Our customers keep asking us to move parts of up to 20 kg between presses, trays and packing lines, and we have nothing to offer them. I want our own four-axis SCARA robot arm, about 1,200 a year: 1000 mm reach, 420 mm stroke, 20 kg payload. Stretched right out with 20 kg, it should swing 90° in 1 s, once every 3 s, and run the full stroke in 0.5 s. A light part should get up to 10 m/s. The biggest tools have 1 kg m² of inertia, and a quarter turn of one may take 0.6 s in that same 3 s cycle. It must work in to 300 mm from the shoulder axis, over 240° round the front and down to the level it stands on, press parts home with 250 N, and repeat within ±0.05 mm.

It stands on our 300 x 260 mm stand top: four M16 bolts on a 200 mm square, with two 8 mm pins 145 mm apart on the line of the front bolts. It may overhang at the back. Keep it under 60 kg and 1200 mm high. Tools clamp on a 25 mm round end, 25 mm long. They need two 8 mm and two 6 mm air lines, a 15-pin and a 9-pin D-sub and an RJ45, with sockets on the base and out on the arm. The load mustn't sink when power goes, but a person must be able to free it by hand. It has to know where it is at switch-on, and nobody wants batteries to change. The controller is a separate box on 200 to 240 V single phase, 2.4 kVA. Dry indoor use, IP20.

We're a machine builder. Assembly is by hand, two fitters and a hoist, and we have no access to pressure die casting.

The designer's answer:

**1. The stretched arm sets the loads**

- Swing: 90° in 1 s, half speeding up and half slowing down, is 4 × 1.57 / 1² = 6.3 rad/s². I estimate 32 kg m² about the shoulder: 21 from payload and shaft at 1 m, the rest from the links. Geared-up rotors add about a tenth and the biggest tool its own 1 kg m², so the shoulder needs some 230 N m.
- Stroke: 0.42 m in 0.5 s is 6.7 m/s².
- Tilting: payload and shaft hang 21.3 × 9.81 × 1.0 = 209 N m on the shoulder bearing. With the links it is about 355 N m, and the stroke adds 21.3 × 6.7 = 143.

**2. Links of 550 and 450 mm**

With the elbow folded to 152°, these reach in to 261 mm. A 600/400 split stops at 310 mm, outside the brief. Equal links reach in further, but put the payload at 500 mm from the elbow and raise its inertia there by 23%.

The stroke sits at the end of the second arm. Lifting the whole arm at the column would move both links as well as the load.

**3. Two joints without backlash**

Repeatability at 1 m rules out ordinary gear play, so both joints have a size 32 strain wave reducer with its own crossed roller bearing. I take that bearing as good for about 580 N m of tilting, to be confirmed with its supplier. The unit is 142 mm across and clears the column's screw ribs by about 4 mm; it is the largest thing the column has to swallow.

The flexspline is fixed on the motor's side and the circular spline to the other link, so 80:1 and 50:1 units give 81 and 51 motor turns per joint turn.

Sixteen M5 screws at about 9.5 kN each clamp each output. With friction of 0.10 at 50 mm radius they hold 760 N m, against a peak of 390. A 4 mm steel ring spreads the heads over the soft arm wall.

**4. A closed tube for the first arm**

The tube is 156 x 92 mm with 12 mm walls, in 6063-T6. By beam bending, leaving out its end openings, 20 kg at full reach lowers the tool 0.13 mm through this tube. A cast box would need a long core and draft; an extrusion is closed and straight as it comes.

**5. One shaft lifts and turns**

A 25 mm ball screw spline shaft has two driven nuts. Its lead is 50 mm. The half-second stroke peaks at 1.7 m/s, and the 6000 rpm motor through a 2:1 belt gives 2.5 m/s; a 25 mm lead would stop at 1.25.

Turning the spline nut alone would screw the shaft up or down, so the lift motor must follow the roll. At 2.3 m/s and 1400°/s together it runs at 5,990 rpm, just inside its limit.

For the same reason both motors need brakes: with only the screw nut held, the load would spin its way down. The lift brake holds 2 × 2 × 2π / 0.05 = 503 N against 209 N of weight. The roll brake holds 10.4 N m against 1.7.

**6. What each axis needs and gets**

| Axis | Needs, peak / average over 3 s | Gives, peak / rated |
|---|---|---|
| Shoulder | 230 / 133 N m | 390 / 145 N m |
| Elbow, held straight in that swing | 78 / 45 N m | 195 / 65 N m |
| Lift | about 420 N; 250 N pressing | 1100 / 370 N |
| Roll | 20 / 8.8 N m | 27 / 9 N m |

The roll turns the 1 kg m² tool with 17.5 N m for 0.6 s, holds it with 6.3 N m through the 1 s swing, and bears the screw's reaction of 1.7 to 2.8 N m. The average is √(17.5² × 0.2 + 6.3² / 3 + 1.7²) = 8.8 N m.

At their peaks the belts pull 267 N on the lift (rated 400) and about 680 N on the roll (rated 900).

**7. A tray closed by a plate**

The second arm's frame is an open tray, which lets belts and drives go in from above. Open trays twist easily, so a 10 mm plate closes it from the lift drive to the nose and also carries the screw nut. That nut's seat is 0.5 mm wider than the nut: the shaft centres the nut before it is screwed down.

**8. Cables that keep their length**

Motors fill the joint centres, so the lines go outside. A gooseneck from the column's back puts one swivel on the shoulder axis, and the other sits on the elbow axis. The conduit's span is then always 550 mm. A conduit from the column's side would stretch and slacken with every swing.

The harness twists 132 + 152 = 284° at most over about 1.1 m, so all its lines are torsion grades. The user panel stands on the frame by its own leg, and the cover lifts with nothing unplugged.

**9. How the pieces are made**

- Column and first arm: aluminium extrusions with milled ends and seats. They need constant sections, so the column's screw ribs run its full height.
- Frame and gooseneck: A356, gravity cast, with draft and 1.5 mm of stock on the main milled faces. This suits 1,200 a year and needs no pressure casting.
- Foot, top and nut plates: 6061-T6, milled. Motor flanges are turned, so that both centring diameters share one set-up.
- Arm, shoulder and vent covers, caps and lower housing: ABS mouldings, 2 to 3 mm thick, drafted.
- Panels, elbow and gooseneck covers, motor plates, conduit bracket and clamp rings: laser-cut steel, bent where needed.
- Stop collars: turned stainless steel. Stop buffers: moulded urethane.
- Bought: motors with battery-less multi-turn encoders, reducers, gearhead, shaft with nuts, pulleys, belts, conduit, connectors.

**10. Assembly and service**

1. Join column and foot plate on dowels, with the terminal blocks inside.
2. Build the shoulder drive under the top plate, with the wave generator last, from the toothed end. Then lower it into the column.
3. Bolt on the first arm through its clamp ring.
4. Build the second arm on the bench: elbow drive, spline nut, roll drive, nut plate, lift drive, shaft. Run the shaft through its stroke, then tighten the screw nut and tension the lift belt.
5. Hoist it on and bolt it from below.
6. Fit gooseneck, conduit with harness, arm cover, rear plate and the small covers.

To part a joint motor from its reducer, undo its shaft screw through a 32 mm port in the arm wall, then six flange screws. At the elbow the conduit bracket, which covers one of them, comes off first. Six others keep the reducer bolted.

**11. Check against the brief**

- Reach 1000 mm, stroke 420 mm: met. Inner radius 261 mm: met.
- Sweep 264°: met. Lowest tool end 26.5 mm below the mounting face: met.
- Payload, 90° swing in 1 s, stroke time, 250 N: met by calculation, if the supplier confirms the shoulder bearing. With the load centred on the shaft, the stroke at full reach puts 498 N m on the 580 assumed.
- That swing every 3 s: to be tested. The shoulder averages 133 of its rated 145 N m, on an estimated inertia, which has to be worked out from the model before release.
- Quarter turn in 0.6 s: to be tested. The roll motor has torque enough at its peak, but averages 8.8 of its rated 9 N m; if it overheats, a larger one must go in.
- 10 m/s: met by calculation, 10.6 m/s stretched out, if the reducers' supplier confirms the speed below. 10 m/s itself takes about 4,510 rpm; if less is allowed, the joints need lower ratios and stronger motors. The controller holds the joints to 355 and 564°/s, which turns the wave generators at 4,790 rpm. At 375 and 600°/s the tool would do 11.3 m/s, but they would turn at up to 5,100 rpm, some 6% above the 4,800 I expect a catalogue to allow. The joint motors are ordered for 6,000 rpm.
- Repeatability ±0.05 mm: to be tested.
- Mass 51 kg without cables, which leaves them 9 of the 60 kg; height 1090 mm at the conduit's crown; foot 255 x 230 mm: met.
- Stand bolts and pins, 25 mm tool end with 30 mm free under the collar, user lines: met.
- Holding at power loss: met.
- Freeing by hand: met. One button frees both brakes, so a loaded tool must be supported first. With the supply off the controller gives no 24 V, and the button alone would do nothing. So the controller has a socket through which a portable, rechargeable 24 V pack feeds the arm's 24 V line, and the same button works. The brakes draw 0.3 + 0.25 A and the gyro board about 0.1, together 0.65 of the 1 A that line carries. The pack and its charger come with each robot, and it must be kept charged. A loaded tool must be supported then too.
- Position at switch-on without batteries: met.
- Supply: motors rated 1,940 W in all, against 2.4 kVA; the draw in the cycle is to be tested. IP20: to be tested.

Weak spots I accept, all but the lowered shaft and the strength of the stops:

- The lowered shaft is slender. Halfway through the 90° swing, at 3.14 rad/s, 20 kg pulls outward with 197 N and bends it at least 2.3 mm over 467 mm, so heavy loads should be raised before swinging. I still have to ask you whether every line has the height for that; if not, the shaft must be thicker.
- The stops take a slow overrun and the drives' peak torque, not a full-speed crash: with the rotors and the biggest tool, ½ × 36 × 6.2² is about 690 J at the shoulder. They must halt the arm from full speed with 20 kg in hand, so before the design is released the bolts, buffers and their seats at both joints have to be sized for that and crash-tested; longer buffers may cost some of the 24° of sweep to spare, but at the elbow no more than 5° a side, as it must still fold to 147° to reach in to 300 mm. Until then this need is missed: the model still has the stops that take only a slow overrun.
- Each stop is a single bolt. Whoever moves one must reset the software limit first.
- The top plate has only 1.5 mm of wall in front of its dowel slot.

design.py (build123d, millimetres) builds the pieces and their assembly, and ends with product, the parts list, where each made piece names the folder of its shop programs. Its other words: bodies: what moves as one, the first standing still; joins: how the copies of a body hold; joints: a tree, each at 0 in the pose drawn; loops: pins that close a linkage; couples: gears, screws, belts and cables; cables: drawn only; order: each copy with the way it comes from, and how far; show: about six seconds of the product at work; stands: false if it is held, hung or bolted down; mounted: what a wall, door or bench holds; yearly: how many are made in a year; spec: the ratings, loads, sizes and flows of such a product; drives: what moves each axis; tools: tool points with their payload; unit: two parts of one bought reducer or screw; tolerances: datums, sizes and fits that matter, by piece. Part 1 of 4:

FILE: design.py
"""Four-axis SCARA robot: 1000 mm reach, 420 mm stroke, 20 kg payload."""
import functools
import math
from itertools import accumulate, pairwise

from build123d import *


# In the base and in each arm, x runs forward along the link and z up.
# ---- Axes
ARM1, ARM2, STROKE = 550, 450, 420
J1_RANGE, J2_RANGE, J4_RANGE = 132, 152, 360
J1_POSE, J2_POSE, J4_POSE = 80, -110, 55

# ---- Threads and fits
PITCH = {3: 0.5, 4: 0.7, 5: 0.8, 6: 1, 8: 1.25, 10: 1.5}
TAP_DRILL = {3: 2.5, 4: 3.3, 5: 4.2, 6: 5, 8: 6.8, 10: 8.5}
CLEAR = {3: 3.4, 4: 4.5, 5: 5.5, 6: 6.6, 8: 9, 16: 17.5}
COUNTERBORE = {4: (8, 4.5), 5: (9.5, 5.5), 8: (15, 9)}
CAP_HEAD = {3: (5.5, 2.5), 4: (7, 3), 5: (8.5, 4), 6: (10, 5), 8: (13, 6), 10: (16, 8), 16: (24, 14)}  # ISO 4762: diameter, key
PAN_HEAD = {3: (5.6, 2.4), 4: (8, 3.1)}  # ISO 7045: diameter, height
REAM_STOCK, REAM_UNDER = 0.2, 1  # a reamer's drill is so much smaller, and goes so much deeper
PILOT_PLAY, CLOSE_PLAY = 0.04, 0.02  # off the diameter of a spigot; of those that centre a wave generator
LEAD_IN, DRILL_POINT = 0.5, 118
DOWEL_PRESS, DOWEL_SLIP = 0.02, 0.02  # a dowel's seat is so much smaller, and its hole in the piece that lifts off so much larger
DOWEL_FLOAT = 1  # the second of two dowels lies in a slot that is so much longer
THREAD = {3: 8, 4: 9, 6: 12, 8: 18}  # depth of blind threads
SHEET, PLATE = 2, 4  # steel panels; motor plates and conduit bracket
CLINCH = {3: (4.2, 6.3, 1.5), 4: (5.4, 7.9, 2)}  # self-clinching nuts: hole, body, height
CAST_STOCK = 1.5  # on the machined faces of castings
BREAK = 0.3  # on a cut edge that a hand meets
INSIDE_R = 1.5  # in the inside corners of mouldings, half a wall or more

# ---- Foot plate, column and top plate
FOOT_FRONT, FOOT_W, FOOT_T, FOOT_CORNER = 120, 230, 20, 10
FLOOR_BOLTS = [(x, y) for x in (100, -100) for y in (100, -100)]
FLOOR_PIN, FLOOR_PINS = 8, [(100, 72.5), (100, -72.5)]
COL_FRONT, COL_REAR, COL_W, COL_CHAMFER, COL_H = 100, -135, 170, 40, 338
COL_WALL = 9
COL_BORE = [(83, 32), (83, 47), (54, 76), (49, 68), (31, 68), (26, 76), (-26, 76), (-31, 68), (-49, 68), (-54, 76), (-104, 76), (-111, 66), (-126, 66)]  # half the hollow, round its screw ribs
COL_NOSE_RIB, COL_BORE_R = (91, 27), 2
COL_SCREWS = [(x, s * y) for x, y in ((92, 39.5), (40, 77), (-40, 77), (-120, 77)) for s in (1, -1)]
COL_TIES = [(x, s * y) for x, y in ((65, 58), (-75, 71)) for s in (1, -1)]  # hollow ribs that take the fixture's tie rods while the ends are faced
COL_TIE_RIB, COL_TIE_SINK = (13, 6.6), (14, 8)  # outside and bore; room for the rods' heads at each end
COL_DOWEL, COL_DOWELS, COL_DOWEL_DEPTH = 5, [(-130.5, 40), (95.5, 0)], 9  # at both ends of the column
REAR_WINDOW, REAR_WINDOW_Z = (124, 230), 147
REAR_PLATE, REAR_PLATE_Z = (156, 248), 148
REAR_SCREWS = [(s * 72, z) for z in (55, 127, 201, 249) for s in (1, -1)]
TOP_T, TOP_POCKET, TOP_SEAT = 19, (16.5, 8), 8
TOP_NOTCH, TOP_NOTCH_R = [(-68, 85), (-84, 71.5), (-97, 85)], 6.5  # its rear flank holds the buffer of the J1 stop
TOP_HOLES = [(-124, 60), (-124, -60)]  # M6, for the transport bracket
COL_TOP = FOOT_T + COL_H
FOOT_EARTH = (-75, 0)  # the base's earth screw

# ---- Plug-in terminal blocks. Each has two rows of pins, linked pole to pole: one long plug brings the lines, and the others take them on.
BLOCKS = {  # pitch of the poles and of the rows; the long plug; the others with their poles
    "Base power": (5, 15, "Power inlet", {"Base trunk": 10, "Base earth": 2, "J1 power": 4}),
    "Base signal": (3.5, 11, "Signal inlet", {"J1 signal": 4, "Signal trunk": 14}),
    "Arm power": (5, 15, "Arm trunk", {"J3 power": 4, "J2 power": 4, "J4 power": 4, "Arm earth": 2}),
}
FOOT_BLOCKS = {"Base power": (-55, 38), "Base signal": (-55, -38)}  # on the foot plate
BLOCK_FOOT, BLOCK_EAR, BLOCK_H, BLOCK_WALL = (24, 3), (6, 8), 13, 1  # length and height of the foot; an ear's screw from the rows' outer side, and its width
BLOCK_PLUG_H, BLOCK_PIN_DEPTH, BLOCK_LATCH = 13, 7, (6, 1.2, 0.6)  # the latch: width, thickness, barb

# ---- Rear plate fittings: y, z
GLANDS = {25: (12, 151), 20: (-12, 183)}
GLAND_SIZE = {25: (33, 35, 14), 20: (28, 29, 10)}  # body, height, cable
REAR_AIR = {6: [(38, 72), (14, 72)], 8: [(38, 48), (14, 48)]}
REAR_DSUB = {9: (-35, 72), 15: (-35, 50)}
REAR_RJ45, EARTH_STUD = (-35, 102), (40, 215)
STUD, STUD_FLANGE = (4, 8), (5.5, 0.8)  # ISO 13918 PT weld stud: diameter and length of each
EARTH_WASHER, LUG_RING, LUG_BARREL = (4.3, 8, 0.5), (4.3, 8, 0.8), (4.5, 6, 13)  # bore, rim, thickness; diameter and its two ends
NECK_WASHER = (6.4, 11, 0.7)  # toothed: it earths the gooseneck through its screws

# ---- Harness: its way up the gooseneck, its clamps and its liner
HARNESS_X, HARNESS_BEND, HARNESS_SAG = -88, 33, 3  # the last: under the middle of the gooseneck's window
HARNESS_GRIP = 26  # the wrapped bundle is 26.6 across, and is squeezed to this
CLAMP, CLAMP_STEM_D, CLAMP_Z = (HARNESS_GRIP, 33, 10), 10, (277.5, 238)  # bore, rim, width; heights on the column and in the second arm
LINER_WALL, LINER_FLANGE, LINER_BEAD, LINER_MOUTH = 1.5, (3, 2), (0.8, 2.5), 2.5  # rubber liner of the window; flange and bead: how far they stand out, and their length

# ---- Sockets
UNION, UNION_OUT, UNION_IN = {6: (14, 17), 8: (16, 19)}, 14, 19  # tube: thread, across flats; lengths before and behind the panel
DSUB = {9: (30.8, 25, 17), 15: (39.2, 33.3, 25.3)}  # IEC 60807-3 shells E and A: flange, screws, shell
DSUB_W, DSUB_BODY, DSUB_FLANGE, DSUB_HOLE, DSUB_NUT = 12.5, 10.5, 1, 3.2, (5, 3)  # the last: the two nuts that are riveted to the flange
JACK_THREAD, JACK_POST = (2.845, 0.635), (4.75, 4, 6.5)  # 4-40 UNC: diameter, pitch; across flats, height, length of the stud
RJ45_THREAD, BUTTON_THREAD, LAMP_THREAD, SWIVEL_THREAD = 20, 12, 22, 36
DSUB_DEPTH, RJ45_DEPTH, BUTTON_DEPTH, LAMP_DEPTH, LAMP_BEZEL = 12, 24, 20, 26, (29, 14)
LOCK_NUT = {12: (1, 15, 2.5), 14: (1, 17, 3), 16: (1, 19, 2.5), 20: (1.5, 24, 3), 22: (1, 26, 2.5), 25: (1.5, 30, 3.5)}  # thread: pitch, across flats, height
PANEL_PLAY = 0.4

# ---- Gooseneck: x, z in the base. Back and keel are seen from the side; the flanks lean from one to the other.
NECK_W, KEEL_W, NECK_TOP, NECK_FOOT, NECK_BACK, NECK_FRONT = 62, 25, 634, 353, -190, 28
NECK_SPINE = [(NECK_BACK, NECK_FOOT - 8), (NECK_BACK, 512), (-182.5, 541), (-162, 562), (-28, 639), (40, 639)]
NECK_KEEL = [(40, 570), (-19, 564), (-120, 516), (-132, 505), (-136, 490), (-136, 394), (-136, 378), (-136, NECK_FOOT - 8)]
NECK_FLANK = [(40, 626), (-40, 621), (-160, 554), (-177, 537), (-183, 512), (-183, 394), (-137, 356), (-137, NECK_FOOT - 8)]
NECK_CHIN = [(NECK_FRONT, 587), (9, 568)]
NECK_BLENDS, NECK_EDGE = (12, 20, 30), 2  # at both ends of the chin and in the throat behind it; along the back
NECK_ROOM_W, NECK_ROOM_KEEL, NECK_CHIN_WALL = 48, 17, 6
NECK_TOP_EDGE = 1  # a chamfer that clears the round inside the cap
NECK_ROOM_SPINE = [(-185, NECK_FOOT - 12), (-185, 512), (-178, 538.5), (-159.5, 557.5), (-47, 622), (20, 622)]
NECK_ROOM_LOW = [(20, 574), (-21, 570), (-123, 521.5), (-136.5, 508), (-142, 491), (-142, 394), (-145, 372), (-145, NECK_FOOT - 12)]
NECK_ROOM_FLANK = [(20, 614), (-42, 610), (-156, 550), (-171, 534), (-177, 511), (-177, 394), (-160, 366), (-160, NECK_FOOT - 12)]
NECK_PAD_H = 3
NECK_PADS = [((-88, 604.5), 30, 50, 32, NECK_PAD_H), ((NECK_BACK, 416), 90, 44, 32, NECK_PAD_H + CAST_STOCK), ((-50, 549.3), 205.4, 33, 14, NECK_PAD_H)]  # middle, slope, length, width, height
NECK_PAD_HOLES, NECK_PAD_WALL = (40, 24), 9
NECK_DRAFT = 1.5
TONGUE_T, TONGUE_LOW, TONGUE_TOP = 10, 283, 376
TONGUE_EDGE = 0.5  # what milling leaves of the chamfers cast on the tongue's ends
NECK_SCREWS = [(s * 22, z) for z in (299, 345) for s in (1, -1)]
NECK_WINDOW, NECK_WINDOW_Z, WINDOW_R = (31, 39), 322, 7
NECK_CAP, NECK_CAP_CORNER, NECK_CAP_T, NECK_CAP_DROP = (35, -37, 69), 6, 3, (8, 14)  # front, rear, width; skirt at front and rear
NECK_CAP_SCREWS = [(-30, 24), (-30, -24)]
NECK_CAP_LEAN = 4  # of its open end, where core and cavity shut on each other
WEDGE_T, WEDGE_R, WEDGE_TOP, WEDGE_KNEE, WEDGE_ANGLE, WEDGE_L = 1.5, 1.5, 362, 332, 42, 68
WEDGE_W = NECK_W - 2 * WEDGE_T  # between the gooseneck cover's cheeks
WEDGE_PLAY = 0.6  # off the width of the cast tongue, which the cheeks slide over
TONGUE_W = WEDGE_W - WEDGE_PLAY
WEDGE_SCREWS, WEDGE_SCREW_X, WEDGE_BACK_SCREW = (335, 289), -140, 357.5
HATCH, HATCH_X, HATCH_SCREWS = (62, 54), 32, (52, 40)
HATCH_WINDOW, HATCH_WINDOW_R = (38, 28), 4

# ---- Strain wave reducer, hat type, size 32, with its crossed roller bearing; z from the flexspline's flange
RED_D, RED_OUT_D, RED_FLANGE, RED_RING, RED_L = 142, 110, 4, 28, 44
RED_PCD, RED_SCREWS, RED_FIRST, RED_OUT_PCD, RED_OUT_SCREWS = 132, 12, 15, 100, 16
RED_CUP, RED_WAVE_Z, RED_HUB_Z = 80, 29, 4
RACE_Z, RACE_V, RUN = 15, 5, 0.05  # the crossed rollers' middle and half width; running play
J1_RATIO, J2_RATIO = 80, 50
FLANGE_T, FLANGE_SPIGOT, FLANGE_RING, MOTOR_RING = 17, 2.5, 114, 73  # motor flange; bores of its O-rings under the reducer and under the motor
OUT_RING, RING_CORD, GROOVE = 85, 2, (2.8, 1.5)  # O-ring under the circular spline; groove width and depth
BRACKET_SCREWS, FLANGE_THREAD = [(-49, 33), (-49, -33)], 10
WASHER, END_THREAD = (26, 3), 15  # end washer of a wave generator or a drive pulley; the M5 in the shaft, which ends short of the washer
CLAMP_RING = (86, 114, 4)  # steel, under the heads of the output screws: bore, rim, thickness
PORT_D, PORT_CAP = 32, (7, 1.5, 0.2)  # the way to a wave generator's end screw, through the arm's wall; its sealing cap: height, wall, oversize

# ---- Servo motors: flange, pilot, bolt circle, screw, shaft, shaft length, then the lengths of case, brake and encoder
MOTOR = {1: (80, 70, 90, 5, 19, 45, 108, 0, 26), 2: (80, 70, 90, 5, 19, 45, 84, 0, 26), 3: (60, 50, 70, 4, 14, 21, 94, 30, 24), 4: (40, 30, 46, 4, 8, 25, 76, 27, 22)}
MOTOR_FLANGE_T, MOTOR_PILOT_H = 8, 3
SHAFT_SEAL = (35, 7)  # DIN 3760 A, on the 22 mm journals of J1 and J2: rim, width
KEY = {19: (6, 2.5), 16: (5, 2), 14: (5, 2), 8: (3, 1.2)}  # DIN 6885: width, height over the shaft
PLUG = (22, 12, 13)
GEAR_RATIO, GEAR_L, GEAR_D, GEAR_FLANGE, GEAR_PCD, GEAR_PILOT, GEAR_SHAFT = 10, 66, 60, 62, 70, 50, (16, 34)  # J4 gearhead
GEAR_FLANGE_T, GEAR_JOURNAL, GEAR_BEARING, GEAR_CARRIER = 8, 11, 26, (24, 38)  # flange; radius of the journal; depth of its bearings; radius and depth of the carrier

# ---- First arm; z from its underside
ARM1_Z, ARM1_W, ARM1_H, ARM1_R, ARM1_END = 380, 156, 92, 5, 79
ARM1_WALL, ARM1_SEAT, ACCESS_D = 12, 2, 118
J1_STOP_R, J1_SPARE_TURN = 125, 22  # the stop bolt under the arm; a bolt in the spare hole on either side narrows the range by that angle
PAD, PAD_CORNER, PAD_DRAFT, PAD_PROUD, PAD_PLAY = (16, 12, 10), 2, 1.5, 5, 0.25  # urethane buffers of the stops: length, thickness, height
J1_PAD_R, J1_PAD_TURN, J1_PAD_SINK = 122, J1_RANGE + 1, 9  # the bolt touches its buffer at that angle
STOP_WASHER = (10.5, 18, 1.6)  # ISO 7092
J2_STOPS = [(ARM1 - 128.5, s * 22) for s in (1, -1)]
J2_SPARES = [(ARM1 - 116, s * 58.5) for s in (1, -1)]
CAP_H, CAP_WALL, CAP_LUG, CAP_EDGE, CAP_NOTCH = 11, 2.5, 3, 2, 6
CAP_SCREWS = [(s * 71, t * 40) for s in (1, -1) for t in (1, -1)]
LID, LID_X, LID_H, LID_WALL, LID_DRAFT = (164, 144), 3.5, 4, 2.5, 15
LID_CROWN = [(78, LID_H), (56, 6.5), (0, 9)]  # radius, z
LID_SCREWS = [(x, s * 66) for x in (76, -69) for s in (1, -1)]
LID_GATE = (10, 1.3)  # an upright land on the rear edge, where the gate is cut off
ELBOW_COVER_D, ELBOW_RECESS_D, ELBOW_COVER_PCD, ELBOW_COVER_SINK = 141, 142, 130, 4.5

# ---- Second arm; z from the cover's rim. Its plan is a rear corner, a straight, a long arc and the nose.
ARM2_Z = 486
PLAN_HALF, PLAN_CORNER, PLAN_STRAIGHT, NOSE_X, NOSE_R = 84, 67, 100, 446, 64
COVER_WALL, SKIRT_H, SKIRT_DRAFT, LEDGE, COVER_DRAFT, COVER_H = 3, 83, 3, 8.5, 3.5, 259
ROOF = [(112, COVER_H), (358, 183), (487, 126)]
BEVEL = (9, 11)  # of the roof's edge: across, down
SHOULDER_SIDE = [(x, 9, 11, 0.2) for x in (60, 100, 140, 180, 220, 260, 295, 325, 350)] + [(372, 9, 13, 0.2), (392, 10, 21, 0.3), (410, 11.5, 32, 0.4), (427, 13, 43, 0.6), (442, 14, 50, 0.8)]  # x, across, down, bulge
SHOULDER_NOSE = [(76, 14.5, 52, 1), (61, 14.5, 48, 1.4), (46, 15, 43, 1.9), (31, 15.5, 37, 2.3), (15, 16, 33, 2.6), (0, 16, 32, 2.7)]  # angle off the arm's line, then the same
TURRET = [(23.5, 177), (23.7, 162), (24.7, 162), (29, 120)]  # round the shaft: radius, z
TURRET_BORE, TURRET_BLEND = 42, 3
COVER_EDGE, POD_BLEND, LEDGE_BLEND = 1.5, 2, (3, 1)  # on the edges of mouldings; at the pod's foot; inside and outside the ledge
POD_X, POD_Z, POD_SLOPE, POD_L, POD_W, POD_DRAFT, POD_FRONT = 284.5, 217, 11, 134, 78, 7, 19
POD_WINDOW, POD_CORNER = (95, 62), 8
POD_SCREWS = [(s * 52.5, t * 28) for s in (1, -1) for t in (1, -1)]
COVER_SCREWS = [(x, s * y) for x, y in ((391, 57), (-37, 66.5)) for s in (1, -1)]
COVER_FLOAT_HOLE = 5.5  # the two front screws place the cover; all others have room for its shrinkage and heat
RECESS_R, RECESS_DRAFT, RECESS_TURN = 8.5, 1.3, 22  # the rear recesses open toward the corner
TOP_WINDOW = [(68, 28), (60, 36), (-8, 36), (-31, 14)]
SLOT_W, SLOT_LOW, SLOT_DEPTH = 25, 102, 23
TOP_SCREWS = [(x, s * y) for x, y in ((69, 37), (-40, 25)) for s in (1, -1)]
BACK_SCREWS, BACK_SCREW_Z = (9, -9), 94
LAMP_X = 50.5

# ---- Frame of the second arm
FRAME_GAP, FRAME_WALL_H, FRAME_H, FRAME_FLOOR, FRAME_RIM, FRAME_DRAFT, FRAME_FILLET = 4.5, 66, 68, 5, 4, 1.5, 4
FEED_FILLET = 14  # behind the nose the wall's root is so round that the melt feeds the posts' feet through it
HUB_D, HUB_H, HUB_BORE, HUB_MOUTH, HUB_PILOT, HUB_CLEAR = 146, 11, 112, 2, 10, 143
HUB_FLARE, CUP_D, CUP_H = 5, 155, 40  # the hub flares out to the tray's edge over that height; a wall round the front of the reducer ties both sides together
APRON_END, LUG_END, LUG_W, LUG_RIB, LUG_PAD_X = 112, 139, 44, 6, 125  # a ribbed apron runs from the hub to the lug of the J2 stop
FRAME_NOTCH = (46, 40)  # for the conduit bracket: width, floor
FRAME_WINDOW, FRAME_WINDOW_X, FRAME_WINDOW_R = (62, 40), 182, 11
POST_R, POST_THREAD, BOSS_H, NUT_SEAT_D, PULLEY_ROOM_D, RIB_T, RIB_OVER = 6, 13, 10, 78, 86, 5, 3.5
J4_LEVEL, J4_POCKET = 50, (70, 145)
MOTOR_POST_Y, MOTOR_POST_PITCH = 63, 40
NUT_PLATE_T, NUT_PLATE_X, NUT_PLATE_INSET, NUT_PLATE_NOTCH = 10, 252, 8.5, 14  # it closes the tray to a box, from the J3 drive to the nose
NUT_PLATE_SCREWS = [(x, s * y) for x, y in ((414, 51), (360, 56), (312, 59.5), (262, 62.5)) for s in (1, -1)]
NOSE_SCREWS = [(484, 33), (484, -33)]
NUT_DOWEL, NUT_DOWELS, NUT_DOWEL_DEPTH = 4, [(429, 51), (429, -51)], 7
BOARD, BOARD_X, BOARD_T, BOARD_HOLES, LEG_H = (90, 94), 302, 1.6, (78, 82), 10

# ---- Ball screw spline; z as in the second arm
SHAFT_D, SHAFT_BORE, SHAFT_L, SHAFT_TIP, LEAD, STARTS = 25, 18, 660, -92.5, 50, 2  # the length is taken over the top collar
SHAFT_PLAIN, SHAFT_GROOVE, SHAFT_FLAT = 44, (2.6, 0.7, 45), (10, 10, 1)  # plain tool end; ball tracks: width, depth, turn; flat: from the tip, length, depth
COLLAR_D, COLLAR_H, COLLAR_UP, COLLAR_SCREW_TURNS, BUFFER_T, BUFFER_BORE = 40, 13, 30, (0, 120), 4, 26
COLLAR_DIMPLE = (5.2, 1)  # in the shaft, under each set screw of the lower collar
TOP_THREAD, TOP_RELIEF, TOP_LIP = (22, 1), (22.4, 2), (2, 0.5)  # the top collar is screwed on: thread; its relief; the lip over the shaft's end, and the gap under it
TOP_PINS = (29, 3, 4)  # holes for a pin spanner: circle, diameter, depth
SPLINE_TRACKS, TRACK = (60, 180, 300), (1.6, 0.4)  # straight ball tracks: width, depth
NUT_D, NUT_BODY, NUT_FLANGE, NUT_FLANGE_T, NUT_SINK, NUT_PCD, NUT_FACE_PCD = 42, 56, 74, 7, 3, 64, 34
NUT_FLOAT = 0.5  # the screw nut's seat is so much wider: the shaft centres that nut before its screws go in
SPLINE_NUT, SPLINE_RING = (-45, 22), 25  # ends of the nut; length of its outer ring under the flange
SCREW_NUT, SCREW_RING, WIPER_H = (63, 127), 10, 11

# ---- Belts, HTD 5M
BELT_PITCH, BELT_LAND, BELT_BACK = 5, 0.572, 1.1
BELT_TOOTH = [(0.55, 1.95), (1.1, 1.55), (1.42, 0.9), (1.52, 0.25), (1.9, 0)]  # half a tooth: along the belt, depth
PULLEY_GROOVE = (2.16, 1.5, 3.3, 0.45)  # depth, radius of the bottom, width between the flanks at the rim, radius of the tips
PULLEY_PILOT, PULLEY_WEB, PULLEY_BORE, PULLEY_RECESS = 3, 7, 26.5, 43  # nut pulleys
PULLEY_RIM, PULLEY_OVER, PULLEY_ROOM, PULLEY_HUB = 1.2, 2, 1.5, 24  # flanges: thickness, height over the pitch line; face wider than the belt; hub of a drive pulley
HUB_NOSE = (0.5, 1)  # the hub ends in a nose, so much smaller than the shaft's shoulder and so long, which keeps it off the housing
J3_BELT, J4_BELT = (140, 24, 48, 12), (174, 24, 50, 25)  # teeth of belt, drive pulley and nut pulley; width

# ---- Motor plates, conduit bracket and user panel
MOTOR_PLATE, PLATE_CORNER, SLOT_TRAVEL = (64, 142), 4, 5
ARM_EARTH = (8, -46)  # the earth screw on the J3 plate
TAB_W, TAB_Y, TAB_H, TAB_HOLE, TAB_R, TAB_GAP, TENSION_REACH = 16, 44, 24, 13, 4, 2, 9
BRACKET_T, BRACKET_R, BRACKET_LEG_W, BRACKET_NECK_W = PLATE, 4, 38, 24
BRACKET_TOP = [(-48, 12), (-48, 26), (-42, 32), (-20, 32), (-10, 44), (77, 44)]  # half the top plate
BRACKET_FOOT, BRACKET_NECK_Z, BRACKET_BLOCK_Z = (-56, -42, 40), 236, 188  # rear, front, half width
PANEL = (119, 69)
PANEL_LEG_W, PANEL_BEND, PANEL_R, PANEL_KNEE = 40, 70, 2, 58  # the panel stands on a leg: width, angle and radius of its bend, and where that begins
PANEL_FOOT, PANEL_FOOT_PITCH, PANEL_STUD_DROP = 20, 24, 80  # length of its foot, pitch of the screws; its earth stud lies so far down the leg
PANEL_AIR = {6: [(21, -17), (-35, 17)], 8: [(-1, -17), (-12, 16)]}
PANEL_DSUB = {9: (23, 3), 15: (20, 21)}
PANEL_RJ45, PANEL_BUTTON = (-33, -12), (38.5, -12.5)

# ---- Housings under the second arm; the blue one about the shaft
BLUE_WALL, BLUE_DRAFT, BLUE_STEPS, BLUE_NOSE_R, BLUE_RING_R, BLUE_HOLE = 2.5, 3, (18, 30, 44.5), 32.5, 29.5, 44
BLUE_PLAN, BLUE_CORNER, BLUE_TAIL = [(38, 24), (21, 42), (-25, 42), (-139, 22)], 10, (-112, 13)
BLUE_ROOT = 1.2  # at the root of each step
BLUE_SCREWS, BLUE_LUG = [(x, s * y) for x, y in ((0, 48), (-120, 32)) for s in (1, -1)], (6, 3.5)
VENT, VENT_H, VENT_RAMP, VENT_WALL, VENT_DRAFT = (141, 245, 52), 11.5, 24, 2, 3  # rear, front, width
VENT_SLOTS, VENT_SLOT, VENT_PITCH, VENT_FIRST, VENT_SLOT_H = 10, 3, 7, 151, 6
VENT_SCREWS = [(FRAME_WINDOW_X, s * 32) for s in (1, -1)]

# ---- Conduit
CONDUIT_D, CONDUIT_ROOT, CONDUIT_BORE, CONDUIT_RIB, CONDUIT_SPRING = 40, 37, 33, 5.5, 795  # height at which the arch springs
SWIVEL_H, SWIVEL_HEX, SWIVEL_NUT, SWIVEL_BORE, SWIVEL_SEAT, SWIVEL_STUB = 50, 52, 58, 31, 24, 14
GRIP_D, GRIP_Z = 35, (2, 14, 20)  # strain relief in a swivel's fixed half: heights of its floor, its rubber insert and its pressure screw

UP = (Align.CENTER, Align.CENTER, Align.MIN)
DOWN = (Align.CENTER, Align.CENTER, Align.MAX)
FLIP = Rot(180, 0, 0)


def sin(a):
    return math.sin(math.radians(a))


def cos(a):
    return math.cos(math.radians(a))


def tan(a):
    return math.tan(math.radians(a))


def circle_of(pcd, count, start=0, x=0):
    """The places of a bolt circle."""
    return [(x + pcd / 2 * cos(start + 360 * k / count), pcd / 2 * sin(start + 360 * k / count)) for k in range(count)]


def corners(length, width, x=0):
    return [(x + s * length / 2, t * width / 2) for s in (1, -1) for t in (1, -1)]


def both_sides(half):
    """A whole outline from its half at +y."""
    return [*half, *[(x, -y) for x, y in half[::-1]]]


def on(plane, places):
    """Locations on a plane, or at a height."""
    plane = plane if isinstance(plane, Plane) else Plane.XY.offset(plane)
    return [plane.location * Pos(*p) for p in places]


def underside(z):
    """The plane at z that looks down; its y is the piece's -y."""
    return Plane((0, 0, z), (1, 0, 0), (0, 0, -1))


def bore(places, d, depth):
    """Flat-bottomed holes, each down the -z of its place."""
    with Locations(*places):
        Cylinder(d / 2, depth, align=DOWN, mode=Mode.SUBTRACT)


def tapped(places, d, depth=None, through=False):
    """Threads at the major diameter; a blind one is drilled three pitches deeper."""
    depth = depth or THREAD[d]
    bore(places, d, depth)
    if not through:
        bore(places, TAP_DRILL[d], depth + 3 * PITCH[d])


def reamed(places, d, depth, over):
    """Blind holes for dowels of diameter d, reamed so much over it."""
    bore(places, d + over, depth)
    bore(places, d - REAM_STOCK, depth + REAM_UNDER)


def dowel_slot(pair, d):
    """The slot at the second of two dowels; it points to the first."""
    (x0, y0), (x1, y1) = pair
    with BuildSketch() as slot:
        with Locations((x1, y1)):
            SlotCenterToCenter(DOWEL_FLOAT, d + DOWEL_SLIP, rotation=math.degrees(math.atan2(y1 - y0, x1 - x0)))
    return slot.sketch


def lead_in(place, d):
    """The chamfer at the mouth of a seat."""
    with Locations(place):
        Cone(d / 2 - LEAD_IN, d / 2 + LEAD_IN, 2 * LEAD_IN, align=DOWN, mode=Mode.SUBTRACT)


def turned(profile):
    """A solid of revolution about z from its half section: radius, z."""
    return Solid.revolve(Face(Wire.make_polygon([(r, 0, z) for r, z in profile])), 360, Axis.Z)


def ring_groove(place, ring):
    """The face groove for an O-ring of that bore."""
    inner, outer = (ring + RING_CORD - GROOVE[0]) / 2, (ring + RING_CORD + GROOVE[0]) / 2
    add(place * turned([(inner, 0), (outer, 0), (outer, -GROOVE[1]), (inner, -GROOVE[1])]), mode=Mode.SUBTRACT)


RED_HOLES = circle_of(RED_PCD, RED_SCREWS, RED_FIRST)
FLANGE_HOLES, KEEPER_HOLES = RED_HOLES[::2], RED_HOLES[1::2]  # every other screw holds the reducer alone, and stays in when the flange comes off
J1_STOP, *J1_SPARES = [(J1_STOP_R * cos(a), J1_STOP_R * sin(a)) for a in (0, J1_SPARE_TURN, -J1_SPARE_TURN)]
OUT_HOLES = circle_of(RED_OUT_PCD, RED_OUT_SCREWS)
NUT_HOLES = circle_of(NUT_PCD, 6, 30)
NUT_FACE_HOLES = circle_of(NUT_FACE_PCD, 6)
ELBOW_HOLES = circle_of(ELBOW_COVER_PCD, 4, 45)
BLOCK_HOLES = {name: [(0, s * (rows + BLOCK_EAR[0])) for s in (1, -1)] for name, (_, rows, *_) in BLOCKS.items()}
FOOT_BLOCK_HOLES = [(x + u, y + v) for name, (x, y) in FOOT_BLOCKS.items() for u, v in BLOCK_HOLES[name]]


def motor_holes(n):
    return circle_of(MOTOR[n][2], 4, 45)


# ======================================================================== Base
COL_OUTLINE = both_sides([(COL_FRONT, COL_W / 2 - COL_CHAMFER), (COL_FRONT - COL_CHAMFER, COL_W / 2), (COL_REAR, COL_W / 2)])
COL_HOLLOW = both_sides([COL_NOSE_RIB, *COL_BORE])
FOOT_OUTLINE = both_sides([(FOOT_FRONT, FOOT_W / 2 - FOOT_CORNER), (FOOT_FRONT - FOOT_CORNER, FOOT_W / 2), (COL_REAR + FOOT_CORNER, FOOT_W / 2), (COL_REAR, FOOT_W / 2 - FOOT_CORNER)])
TOP_OUTLINE = both_sides([*COL_OUTLINE[:2], *TOP_NOTCH, COL_OUTLINE[2]])


def rear_face(x, z=0):
    """The plane at x that looks to the rear: its x is the base's y, its y points down from z."""
    return Plane((x, 0, z), (0, 1, 0), (-1, 0, 0))


def on_rear(x, places, z=0):
    """Locations, given as y and z of the base, on the face at x that looks to the rear."""
    return on(rear_face(x, z), [(y, -h) for y, h in places])


def column_dowel_seats(face):
    """A hole and a slot for the column's two dowels, sunk into a plate's face."""
    reamed([Plane((*COL_DOWELS[0], face.origin.Z), z_dir=face.z_dir).location], COL_DOWEL, COL_DOWEL_DEPTH, DOWEL_SLIP)
    extrude(Pos(face.origin) * dowel_slot(COL_DOWELS, COL_DOWEL), amount=COL_DOWEL_DEPTH, dir=-face.z_dir, mode=Mode.SUBTRACT)


def make_foot_plate():
    with BuildPart() as foot:
        with BuildSketch():
            Polygon(*FOOT_OUTLINE, align=None)
        extrude(amount=FOOT_T)
        bore(on(FOOT_T, FLOOR_BOLTS), CLEAR[16], FOOT_T)
        bore(on(FOOT_T, FLOOR_PINS), FLOOR_PIN, FOOT_T)
        with Locations(*on(underside(0), COL_SCREWS)):
            CounterBoreHole(CLEAR[8] / 2, COUNTERBORE[8][0] / 2, COUNTERBORE[8][1])
        column_dowel_seats(Plane.XY.offset(FOOT_T))
        tapped(on(FOOT_T, FOOT_BLOCK_HOLES), 3)
        tapped(on(FOOT_T, [FOOT_EARTH]), 4)
    return foot.part


def column_section():
    with BuildSketch() as section:
        Polygon(*COL_OUTLINE, align=None)
        Polygon(*COL_HOLLOW, align=None, mode=Mode.SUBTRACT)
        with Locations(*COL_TIES):
            Circle(COL_TIE_RIB[0] / 2)
        fillet(section.face().inner_wires()[0].edges().filter_by(GeomType.LINE).vertices(), COL_BORE_R)
        with Locations(*COL_TIES):
            Circle(COL_TIE_RIB[1] / 2, mode=Mode.SUBTRACT)
    return section.sketch


COL_DOWEL_PLACES = on(COL_H, COL_DOWELS), [Pos(x, y) * FLIP for x, y in COL_DOWELS]
COL_CLAMP_HOLE = on_rear(COL_REAR, [(0, CLAMP_Z[0])], -FOOT_T)[0]


def make_column():
    """An extruded tube with screw ribs; its origin is on J1, at its lower end."""
    with BuildPart() as column:
        extrude(column_section(), amount=COL_H)
        tapped(on(COL_H, COL_SCREWS) + on(underside(0), COL_SCREWS), 8)
        r, deep = COL_TIE_SINK[0] / 2, COL_TIE_SINK[1]
        with Locations(*on(COL_H, COL_TIES), *on(underside(0), COL_TIES)):
            add(turned([(0, 0), (r, 0), (r, -deep), (0, -deep - r / tan(DRILL_POINT / 2))]), mode=Mode.SUBTRACT)
        reamed(COL_DOWEL_PLACES[0] + COL_DOWEL_PLACES[1], COL_DOWEL, COL_DOWEL_DEPTH, -DOWEL_PRESS)
        for size, z in ((REAR_WINDOW, REAR_WINDOW_Z), (NECK_WINDOW, NECK_WINDOW_Z)):
            with BuildSketch(rear_face(COL_REAR, z - FOOT_T)):
                RectangleRounded(*size, WINDOW_R)
            extrude(amount=-COL_WALL, mode=Mode.SUBTRACT)
        tapped(on_rear(COL_REAR, REAR_SCREWS, -FOOT_T), 4)
        tapped(on_rear(COL_REAR, NECK_SCREWS, -FOOT_T), 6, COL_WALL, through=True)
        bore([COL_CLAMP_HOLE], CLEAR[4], COL_WALL)
    return column.part


def pocket_way(x, y):
    """The direction in which a screw pocket of the top plate opens."""
    return 0 if x > COL_FRONT - COL_CHAMFER else math.copysign(90, y)


# Each J1 buffer stands on the floor of its pocket, its x along the radius; the bolt's head touches one of its long sides.
J1_PAD_SEATS = [Rot(0, 0, s * J1_PAD_TURN) * Pos(J1_PAD_R, s * (CAP_HEAD[10][0] + PAD[1]) / 2, TOP_T - J1_PAD_SINK) for s in (1, -1)]
PAD_POCKET = (PAD[0] + 2 * PAD_PLAY, PAD[1] + 2 * PAD_PLAY)


def make_top_plate():
    with BuildPart() as plate:
        with BuildSketch() as outline:
            Polygon(*TOP_OUTLINE, align=None)
            fillet([v for v in outline.vertices() if abs(v.X - TOP_NOTCH[1][0]) < 0.1], TOP_NOTCH_R)
        extrude(amount=TOP_T)
        with BuildSketch(Plane.XY.offset(TOP_T)):
            for x, y in COL_SCREWS:
                with Locations(Pos(x, y) * Rot(0, 0, pocket_way(x, y)) * Pos(TOP_POCKET[0] / 2, 0)):
                    SlotCenterToCenter(TOP_POCKET[0], TOP_POCKET[0])
        extrude(amount=-TOP_POCKET[1], mode=Mode.SUBTRACT)
        bore(on(TOP_T, COL_SCREWS), CLEAR[8], TOP_T)
        tapped(on(TOP_T, TOP_HOLES), 6)
        bore(on(TOP_T, [(0, 0)]), HUB_BORE, TOP_T)
        bore(on(underside(0), [(0, 0)]), RED_D, TOP_SEAT)  # seat of the reducer
        lead_in(underside(0).location, RED_D)
        tapped(on(TOP_T, RED_HOLES), 5, TOP_T - TOP_SEAT, through=True)
        column_dowel_seats(underside(0))
        with BuildSketch(*J1_PAD_SEATS):
            RectangleRounded(*PAD_POCKET, PAD_CORNER + PAD_PLAY)
        extrude(amount=J1_PAD_SINK, mode=Mode.SUBTRACT)
    return plate.part


def make_stop_buffer():
    with BuildPart() as pad:
        with BuildSketch():
            RectangleRounded(*PAD[:2], PAD_CORNER)
        extrude(amount=PAD[2], taper=-PAD_DRAFT)
    return pad.part


def dsub_cutout(pins):
    return DSUB[pins][2] + 2.5, DSUB_BODY + 1


def dsub_holes(places):
    return [(x + s * DSUB[pins][1] / 2, y) for pins, (x, y) in places.items() for s in (1, -1)]


def rear_xy(y, z):
    """A place of the base in the rear plate's own frame."""
    return y, REAR_PLATE_Z - z


REAR_PLATE_DSUB = {pins: rear_xy(*p) for pins, p in REAR_DSUB.items()}
REAR_PLATE_HOLES = ([(*rear_xy(*p), CLEAR[4]) for p in REAR_SCREWS] + [(*rear_xy(*p), d + PANEL_PLAY) for d, p in GLANDS.items()]
                    + [(*rear_xy(*p), UNION[d][0] + PANEL_PLAY) for d in UNION for p in REAR_AIR[d]] + [(*rear_xy(*REAR_RJ45), RJ45_THREAD + PANEL_PLAY)])
PANEL_HOLES = ([(*p, UNION[d][0] + PANEL_PLAY) for d in UNION for p in PANEL_AIR[d]]
               + [(*PANEL_RJ45, RJ45_THREAD + PANEL_PLAY), (*PANEL_BUTTON, BUTTON_THREAD + PANEL_PLAY)])
REAR_EARTH = rear_xy(*EARTH_STUD)


def socket_plate(size, holes, dsubs):
    """The flat of a panel with round holes and D-sub cut-outs."""
    with BuildSketch() as flat:
        RectangleRounded(*size, 3)
        for x, y, d in holes:
            with Locations((x, y)):
                Circle(d / 2, mode=Mode.SUBTRACT)
        for pins, place in dsubs.items():
            with Locations(place):
                RectangleRounded(*dsub_cutout(pins), 3, mode=Mode.SUBTRACT)
    return flat.sketch


def make_rear_plate():
    with BuildPart() as plate:
        extrude(socket_plate(REAR_PLATE, REAR_PLATE_HOLES, REAR_PLATE_DSUB), amount=SHEET)
        bore(on(SHEET, dsub_holes(REAR_PLATE_DSUB)), DSUB_HOLE, SHEET)
    return plate.part


def neck_outline(spine, keel, y, inset=0.0):
    """The gooseneck's side outline at y, drawn in toward its middle for draft."""
    s = [Vector(x + inset * a, y, z - inset * b) for (x, z), a, b in zip(spine, (1, 1, 0.87, 0.5, 0, 0), (0, 0, 0.5, 0.87, 1.15, 1))]
    k = [Vector(x - inset * a, y, z + inset * b) for (x, z), a, b in zip(keel, (0, 0, 0.43, 0.85, 1, 1, 1, 1), (1, 1.1, 0.9, 0.53, 0, 0, 0, 0))]
    line, arc = Edge.make_line, Edge.make_three_point_arc
    return Wire([line(*s[:2]), arc(*s[1:4]), line(*s[3:5]), line(*s[4:]), line(s[5], k[0]), line(*k[:2]), line(*k[1:3]), arc(*k[2:5]), line(*k[4:6]), line(*k[5:7]), line(*k[6:]), line(k[7], s[0])])


def neck_body(spine, keel, flank, keel_w, width):
    rows = [(flank, -width / 2), (keel, -keel_w / 2), (keel, 0), (keel, keel_w / 2), (flank, width / 2)]
    return Solid.make_loft([neck_outline(spine, low, y, abs(y) * tan(NECK_DRAFT)) for low, y in rows], ruled=True)


def crowned(outline, width, way=1):
    """A side outline drawn out across the gooseneck, with draft from the middle (way -1: for a cutter)."""
    middle = Wire.make_polygon([(x, 0, z) for x, z in outline])
    edge = middle.offset_2d(-way * width / 2 * tan(NECK_DRAFT), kind=Kind.INTERSECTION)
    return Solid.make_loft([Pos(0, -width / 2, 0) * edge, middle, Pos(0, width / 2, 0) * edge], ruled=True)


def pad_plane(pad):
    (x, z), slope, _, _, height = pad
    return Plane((x, 0, z), (cos(slope), 0, sin(slope)), (-sin(slope), 0, cos(slope))).offset(height)


@functools.cache
def gooseneck_casting():
    """The gooseneck's solid outside as cast, with stock on its top, its foot and its tongue."""
    (fx, fz), (cx, cz) = NECK_CHIN
    top, foot, front, back = NECK_TOP + CAST_STOCK, NECK_FOOT - CAST_STOCK, COL_REAR + CAST_STOCK, COL_REAR - TONGUE_T - CAST_STOCK
    with BuildPart() as neck:
        add(neck_body(NECK_SPINE, NECK_KEEL, NECK_FLANK, KEEL_W, NECK_W))
        add(crowned([(fx, fz), (cx - 12, cz - 12), (60, cz - 12), (60, top + 20), (-60, top + 20), (-60, top), (fx, top)], NECK_W + 4, -1), mode=Mode.SUBTRACT)
        add(crowned([(NECK_BACK - 10, foot), (front + 10, foot), (front + 10, foot - 20), (NECK_BACK - 10, foot - 20)], NECK_W + 4, -1), mode=Mode.SUBTRACT)
        for corner, radius in zip([*NECK_CHIN, NECK_KEEL[1]], NECK_BLENDS):
            fillet([e for e in neck.edges() if all(math.dist((v.X, v.Z), corner) < 2 for v in e.vertices())], radius)
        spine = neck_outline(NECK_SPINE, NECK_FLANK, NECK_W / 2, NECK_W / 2 * tan(NECK_DRAFT)).edges()[:3]
        fillet([e for e in neck.edges() if any(line.distance_to(Vector((e @ 0.5).X, abs((e @ 0.5).Y), (e @ 0.5).Z)) < 0.01 for line in spine)], NECK_EDGE)
        for pad in NECK_PADS:
            face, length, width, height = pad_plane(pad), *pad[2:]
            outline = [face.from_local_coords((u, 0, w)) for u, w in ((-length / 2, 0), (length / 2, 0), (length / 2 + 3, -height - 3), (-length / 2 - 3, -height - 3))]
            add(crowned([(p.X, p.Z) for p in outline], width))
        cut = CAST_STOCK + TONGUE_EDGE
        add(crowned([(front - cut, TONGUE_LOW), (front, TONGUE_LOW + cut), (front, TONGUE_TOP - cut), (front - cut, TONGUE_TOP), (back, TONGUE_TOP), (back, TONGUE_LOW + cut), (back + cut, TONGUE_LOW)], TONGUE_W))
    return neck.part


@functools.cache
def gooseneck_room():
    """The hollow; it follows the chin, so that the head has no heavy place."""
    (fx, fz), (cx, cz) = NECK_CHIN
    with BuildPart() as room:
        add(neck_body(NECK_ROOM_SPINE, NECK_ROOM_LOW, NECK_ROOM_FLANK, NECK_ROOM_KEEL, NECK_ROOM_W))
        with Locations(Plane((cx, 0, cz), (0, 1, 0), (cz - fz, 0, fx - cx)).offset(NECK_CHIN_WALL).location):
            Box(NECK_W, NECK_W, NECK_W, align=DOWN, mode=Mode.SUBTRACT)
    return room.part


WEDGE_SIDE_HOLES = [Plane((WEDGE_SCREW_X, s * TONGUE_W / 2, z), (1, 0, 0), (0, s, 0)).location for z in WEDGE_SCREWS for s in (1, -1)]
NECK_PAD_PLACES = on(pad_plane(NECK_PADS[0]), corners(*NECK_PAD_HOLES))
NECK_BROW = NECK_FRONT - NECK_W / 2 * tan(NECK_DRAFT)  # the front leans back to both sides
NECK_RIM = list(pairwise(Vector(x, s * NECK_W / 2, NECK_TOP) for x, s in ((NECK_SPINE[-2][0], 1), (NECK_BROW, 1), (NECK_FRONT, 0), (NECK_BROW, -1), (NECK_SPINE[-2][0], -1))))  # the top's edges under the cap's skirt

def make_gooseneck():
    """A hollow casting; it keeps the base's origin."""
    with BuildPart() as neck:
        add(gooseneck_casting())
        add(gooseneck_room(), mode=Mode.SUBTRACT)
        split(bisect_by=Plane.XY.offset(NECK_TOP), keep=Keep.BOTTOM)
        for a, b in NECK_RIM:
            out = (b - a).normalized().rotate(Axis.Z, 90)
            split(bisect_by=Plane(a - out * NECK_TOP_EDGE, z_dir=out + Vector(0, 0, 1)), keep=Keep.BOTTOM)
        split(bisect_by=Plane.YZ.offset(NECK_BACK - NECK_PAD_H), keep=Keep.TOP)
        with Locations((COL_REAR + NECK_W / 2, 0, TONGUE_TOP + 2), (COL_REAR - TONGUE_T - NECK_W / 2, 0, NECK_FOOT)):  # the tongue's two faces, and the foot
            Box(NECK_W, 2 * NECK_W, 2 * NECK_W, align=DOWN, mode=Mode.SUBTRACT)
        foot = neck.faces().filter_by(Plane.XY).filter_by_position(Axis.Z, NECK_FOOT - 0.1, NECK_FOOT + 0.1).sort_by(SortBy.AREA)[-1]
        chamfer([e for e in foot.edges() if e.center().X < NECK_BACK + NECK_EDGE or abs(e.center().Y) > TONGUE_W / 2 + 1], BREAK)
        bore(on(NECK_TOP, [(0, 0)]), SWIVEL_THREAD, NECK_TOP - NECK_ROOM_SPINE[-1][1] + 1)  # M36 x 1.5
        tapped(on(NECK_TOP, NECK_CAP_SCREWS), 4)
        tapped(NECK_PAD_PLACES, 4, NECK_PAD_WALL, through=True)
        with BuildSketch(rear_face(COL_REAR - TONGUE_T, NECK_WINDOW_Z)):
            RectangleRounded(*NECK_WINDOW, WINDOW_R)
        extrude(amount=-TONGUE_T, mode=Mode.SUBTRACT)
        bore(on_rear(COL_REAR - TONGUE_T, NECK_SCREWS), CLEAR[6], TONGUE_T)
        tapped(WEDGE_SIDE_HOLES, 3)
        tapped(on_rear(NECK_BACK, [(0, WEDGE_BACK_SCREW)]), 3, through=True)
    return neck.part


LINER_L = TONGUE_T + COL_WALL


def window_section(over):
    """The gooseneck's window, grown by over."""
    with BuildSketch() as section:
        RectangleRounded(NECK_WINDOW[0] + 2 * over, NECK_WINDOW[1] + 2 * over, WINDOW_R + over)
    return section.sketch


def make_window_liner():
    """Its flange lies on the tongue's back, at z = 0."""
    (out, thick), (bead, nose) = LINER_FLANGE, LINER_BEAD
    with BuildPart() as liner:
        extrude(window_section(out), amount=thick)
        extrude(window_section(0), amount=-LINER_L)
        extrude(Pos(0, 0, -LINER_L) * window_section(bead), amount=-nose, taper=math.degrees(math.atan2(1.5 * bead, nose)))
        extrude(window_section(-LINER_WALL), amount=LINER_L + nose, both=True, mode=Mode.SUBTRACT)
        fillet(liner.faces().sort_by(Axis.Z)[-1].inner_wires()[0].edges(), LINER_MOUTH)
    return liner.part


def neck_cap_body(inset):
    """The gooseneck cap's outside, or with its wall as inset the room under it; z = 0 on the gooseneck's top."""
    front, rear, width = NECK_CAP
    x, y, cut = front - inset, width / 2 - inset, NECK_CAP_CORNER - 0.6 * inset
    with BuildPart() as body:
        with BuildSketch(Plane.XY.offset(NECK_CAP_T - inset)):
            Polygon(*both_sides([(x, y - cut), (x - cut, y), (rear - NECK_CAP_T, y)]), align=None)
        extrude(amount=-NECK_CAP_DROP[1] - 6, taper=-1)
        split(bisect_by=Plane((rear, 0, NECK_CAP_T), z_dir=(cos(NECK_CAP_LEAN), 0, -sin(NECK_CAP_LEAN))), keep=Keep.TOP)
        if not inset:
            fillet(body.edges().group_by(Axis.Z)[-1], COVER_EDGE)
        else:
            fillet([e for e in body.edges() - body.faces().sort_by(Axis.Z)[0].edges() if e.center().X > rear + 1], INSIDE_R)
    return body.part


def neck_cap_rim():
    front, rear, _ = NECK_CAP
    return Plane((front, 0, -NECK_CAP_DROP[0]), z_dir=(NECK_CAP_DROP[0] - NECK_CAP_DROP[1], 0, front - rear))


def make_gooseneck_cap():
    with BuildPart() as cap:
        add(neck_cap_body(0))
        add(neck_cap_body(NECK_CAP_T), mode=Mode.SUBTRACT)
        split(bisect_by=neck_cap_rim(), keep=Keep.TOP)
        bore(on(NECK_CAP_T, [(0, 0)]), SWIVEL_THREAD + 1, NECK_CAP_T)
        bore(on(NECK_CAP_T, NECK_CAP_SCREWS), CLEAR[4], NECK_CAP_T)
    return cap.part


def strip(start, heading, thickness, runs):
    """The section of a bent strip, whose metal lies left of its path: straights (length) and bends (angle, inside radius; left is positive)."""
    at, right, left = Vector(*start), [], []
    for run in runs:
        way, side = Vector(cos(heading), sin(heading)), Vector(-sin(heading), cos(heading))
        if isinstance(run, tuple):
            angle, radius = run
            centre = at + side * (radius + thickness if angle > 0 else -radius)
            for edges, p in ((right, at), (left, at + side * thickness)):
                edges.append(Edge.make_three_point_arc(*[centre + (p - centre).rotate(Axis.Z, angle * f) for f in (0, 0.5, 1)]))
            at, heading = right[-1] @ 1, heading + angle
        else:
            right.append(Edge.make_line(at, at + way * run))
            left.append(Edge.make_line(at + side * thickness, at + side * thickness + way * run))
            at += way * run
    return Face(Wire([*right, *left, Edge.make_line(right[0] @ 0, left[0] @ 0), Edge.make_line(right[-1] @ 1, left[-1] @ 1)]))


# The gooseneck cover lies on its sloping face: x down the slope from the end of the knee's bend, z into the hollow.
WEDGE_SETBACK = (WEDGE_R + WEDGE_T) * tan(WEDGE_ANGLE / 2)
WEDGE_PLANE = Plane((NECK_BACK - WEDGE_T + WEDGE_SETBACK * sin(WEDGE_ANGLE), 0, WEDGE_KNEE - WEDGE_SETBACK * cos(WEDGE_ANGLE)),
                    (sin(WEDGE_ANGLE), 0, -cos(WEDGE_ANGLE)), (cos(WEDGE_ANGLE), 0, sin(WEDGE_ANGLE)))
WEDGE_HALF, WEDGE_LIP, WEDGE_RELIEF = WEDGE_W / 2 - WEDGE_R, WEDGE_TOP - WEDGE_KNEE - WEDGE_SETBACK, 2


def wedge_xz(x, z):
    p = WEDGE_PLANE.to_local_coords(Vector(x, 0, z))
    return p.X, p.Z


WEDGE_CHEEK = [(WEDGE_RELIEF, WEDGE_R + WEDGE_T), (WEDGE_L - 4, WEDGE_R + WEDGE_T), wedge_xz(COL_REAR - 0.5, TONGUE_LOW + 1), wedge_xz(COL_REAR - 0.5, NECK_FOOT - 1), wedge_xz(NECK_BACK + 1, NECK_FOOT - 1), wedge_xz(NECK_BACK + 1, WEDGE_KNEE + 4)]
WEDGE_CHEEK_HOLES = [wedge_xz(WEDGE_SCREW_X, z) for z in WEDGE_SCREWS]
WEDGE_LIP_HOLE = WEDGE_PLANE.location.inverse() * on_rear(NECK_BACK - WEDGE_T, [(0, WEDGE_BACK_SCREW)])[0]


def make_gooseneck_cover():
    with BuildPart() as cover:
        extrude(Plane.XZ.offset(-WEDGE_HALF) * strip((WEDGE_L - 4, WEDGE_T), 180, WEDGE_T, [WEDGE_L - 4, (-WEDGE_ANGLE, WEDGE_R), WEDGE_LIP]), amount=2 * WEDGE_HALF, dir=(0, -1, 0))
        extrude(Plane.YZ.offset(WEDGE_RELIEF) * strip((WEDGE_HALF, 0), 0, WEDGE_T, [(90, WEDGE_R)]), amount=WEDGE_L - 4 - WEDGE_RELIEF, dir=(1, 0, 0))
        with BuildSketch(Plane.XZ.offset(-WEDGE_W / 2)):
            Polygon(*WEDGE_CHEEK, align=None)
            with Locations(*WEDGE_CHEEK_HOLES):
                Circle(CLEAR[3] / 2, mode=Mode.SUBTRACT)
        extrude(amount=WEDGE_T, dir=(0, 1, 0))
        mirror(about=Plane.XZ)
        with BuildSketch():
            with Locations((HATCH_X, 0)):
                RectangleRounded(*HATCH_WINDOW, HATCH_WINDOW_R)
        extrude(amount=WEDGE_T, mode=Mode.SUBTRACT)
        bore(on(WEDGE_T, corners(*HATCH_SCREWS, HATCH_X)), CLINCH[3][0], WEDGE_T)
        bore([WEDGE_LIP_HOLE], CLEAR[3], WEDGE_T)
    return cover.part


def make_gooseneck_hatch():
    with BuildPart() as hatch:
        with BuildSketch():
            RectangleRounded(*HATCH, 2)
        extrude(amount=WEDGE_T)
        bore(on(WEDGE_T, corners(*HATCH_SCREWS)), CLEAR[3], WEDGE_T)
    return hatch.part


# ======================================================================== Joint pieces, shared by J1 and J2
def head_pockets(places):
    """Pockets for M5 heads, open to the flange's rim."""
    with BuildSketch() as pockets:
        with Locations(*[Pos(x, y) * Rot(0, 0, math.degrees(math.atan2(y, x))) * Pos(COUNTERBORE[5][0] / 2, 0) for x, y in places]):
            SlotCenterToCenter(COUNTERBORE[5][0], COUNTERBORE[5][0])
    return pockets.sketch


def make_motor_flange():
    """z = 0 bears on the flexspline."""
    spigot, hole, c = (RED_OUT_D - CLOSE_PLAY) / 2, MOTOR[1][1] / 2, LEAD_IN
    with BuildPart() as flange:
        with BuildSketch(Plane.XZ):
            Polygon((hole + c, -FLANGE_T), (RED_D / 2 - c, -FLANGE_T), (RED_D / 2, c - FLANGE_T), (RED_D / 2, 0), (spigot, 0), (spigot, FLANGE_SPIGOT - c),
                    (spigot - c, FLANGE_SPIGOT), (hole, FLANGE_SPIGOT), (hole, c - FLANGE_T), align=None)
        revolve(axis=Axis.Z)
        ring_groove(Location(), FLANGE_RING)
        ring_groove(underside(-FLANGE_T).location, MOTOR_RING)
        extrude(Pos(0, 0, -FLANGE_T) * head_pockets(FLANGE_HOLES), amount=COUNTERBORE[5][1], mode=Mode.SUBTRACT)
        extrude(head_pockets(KEEPER_HOLES), amount=-FLANGE_T, mode=Mode.SUBTRACT)
        bore(on(0, FLANGE_HOLES), CLEAR[5], FLANGE_T)
        tapped(on(underside(-FLANGE_T), motor_holes(1)), 5, FLANGE_THREAD)
        tapped(on(underside(-FLANGE_T), BRACKET_SCREWS), 4, FLANGE_THREAD)
    return flange.part


def make_end_washer():
    with BuildPart() as washer:
        Cylinder(WASHER[0] / 2, WASHER[1], align=UP)
        chamfer(washer.edges().group_by(Axis.Z)[-1], LEAD_IN)
        Hole(CLEAR[5] / 2)
    return washer.part


def make_clamp_ring():
    """It spreads the output screws' 9.5 kN each over the arm's soft wall, to 85 MPa.."""
    inner, outer, thickness = CLAMP_RING
    with BuildPart() as clamp_ring:
        Cylinder(outer / 2, thickness, align=UP)
        Hole(inner / 2)
        bore(on(thickness, OUT_HOLES), CLEAR[5], thickness)
    return clamp_ring.part


# ======================================================================== First arm
ARM1_ENDS = [Plane((x, 0, ARM1_H / 2), (0, 1, 0), (s, 0, 0)) for x, s in ((-ARM1_END, -1), (ARM1 + ARM1_END, 1))]
SHOULDER_FACE, ELBOW_FACE = underside(0), Plane((ARM1, 0, ARM1_H))


def arm_section():
    with BuildSketch() as section:
        RectangleRounded(ARM1_W, ARM1_H, ARM1_R)
        RectangleRounded(ARM1_W - 2 * ARM1_WALL, ARM1_H - 2 * ARM1_WALL, ARM1_R, mode=Mode.SUBTRACT)
    return section.sketch


def make_first_arm():
    """An extruded tube; its origin is on J1, at its underside."""
    with BuildPart() as arm:
        extrude(ARM1_ENDS[0] * arm_section(), amount=ARM1 + 2 * ARM1_END, dir=(1, 0, 0))
        for face in (SHOULDER_FACE, ELBOW_FACE):  # seats of the circular splines
            bore([face.location], RED_OUT_D, ARM1_SEAT)
            lead_in(face.location, RED_OUT_D)
            ring_groove(face.offset(-ARM1_SEAT).location, OUT_RING)
            bore(on(face, OUT_HOLES), CLEAR[5], ARM1_WALL)
            bore([face.location], PORT_D, ARM1_WALL)
            lead_in(face.offset(-ARM1_SEAT).location, PORT_D)
        bore(on(ARM1_H, [(0, 0)]) + on(underside(0), [(ARM1, 0)]), ACCESS_D, ARM1_WALL)
        bore(on(underside(0), [(ARM1, 0)]), ELBOW_RECESS_D, ELBOW_COVER_SINK)
        tapped(on(underside(0), [(ARM1 + x, y) for x, y in ELBOW_HOLES]), 3, ARM1_WALL, through=True)
        tapped(on(ARM1_H, LID_SCREWS), 4)
        tapped(on(ARM1_H, J2_STOPS + J2_SPARES) + on(underside(0), [J1_STOP, *J1_SPARES]), 10, ARM1_WALL + 1, through=True)
        for face in ARM1_ENDS:
            tapped(on(face, CAP_SCREWS), 4)
    return arm.part


def end_cap_body(inset):
    """The end cap's outside, or with its wall as inset the room in it."""
    with BuildPart() as body:
        with BuildSketch():
            RectangleRounded(ARM1_W - 2 * inset, ARM1_H - 2 * inset, ARM1_R - inset)
        extrude(amount=CAP_H - inset, taper=2)
        fillet(body.edges().group_by(Axis.Z)[-1], CAP_EDGE - inset / 2)
        with BuildSketch(Plane.XY.offset(0 if inset else CAP_LUG)):
            with Locations(*[(x + math.copysign(10, x), y + math.copysign(10, y)) for x, y in CAP_SCREWS]):
                RectangleRounded(20 + 2 * (CAP_NOTCH + inset), 20 + 2 * (CAP_NOTCH + inset), CAP_NOTCH + inset)
        extrude(amount=CAP_H, taper=-2, mode=Mode.SUBTRACT)
    return body.part


def make_end_cap():
    with BuildPart() as cap:
        add(end_cap_body(0))
        add(end_cap_body(CAP_WALL), mode=Mode.SUBTRACT)
        bore(on(CAP_LUG, CAP_SCREWS), CLEAR[4], CAP_LUG)
    return cap.part


def lid_body(inset):
    """The shoulder cover's outside, or with its wall as inset the room under it."""
    (rim, _), (crease, low), (_, high) = LID_CROWN
    with BuildPart() as body:
        with BuildSketch():
            with Locations((LID_X, 0)):
                RectangleRounded(LID[0] - 2 * inset, LID[1] - 2 * inset, 6 - inset)
        extrude(amount=high + 1, taper=LID_DRAFT)
        with BuildSketch(Plane.XZ):
            with BuildLine():
                TangentArc((0, high - inset), (crease, low - inset), tangent=(1, 0))
                Polyline((0, high - inset), (0, -1), (LID[0], -1), (LID[0], LID_H - inset), (rim, LID_H - inset), (crease, low - inset))
            make_face()
        revolve(axis=Axis.Z, mode=Mode.INTERSECT)
        if inset:
            with Locations(*LID_SCREWS):
                Cone(5.5, 5.9, LID_H, align=UP, mode=Mode.SUBTRACT)
    return body.part


def make_shoulder_cover():
    with BuildPart() as lid:
        add(lid_body(0))
        with Locations((LID_X - LID[0] / 2, 0)):
            Box(LID_WALL / 2, *LID_GATE, align=(Align.MIN, Align.CENTER, Align.MIN))
        add(lid_body(LID_WALL), mode=Mode.SUBTRACT)
        bore(on(LID_H, LID_SCREWS), CLEAR[4], LID_H)
    return lid.part
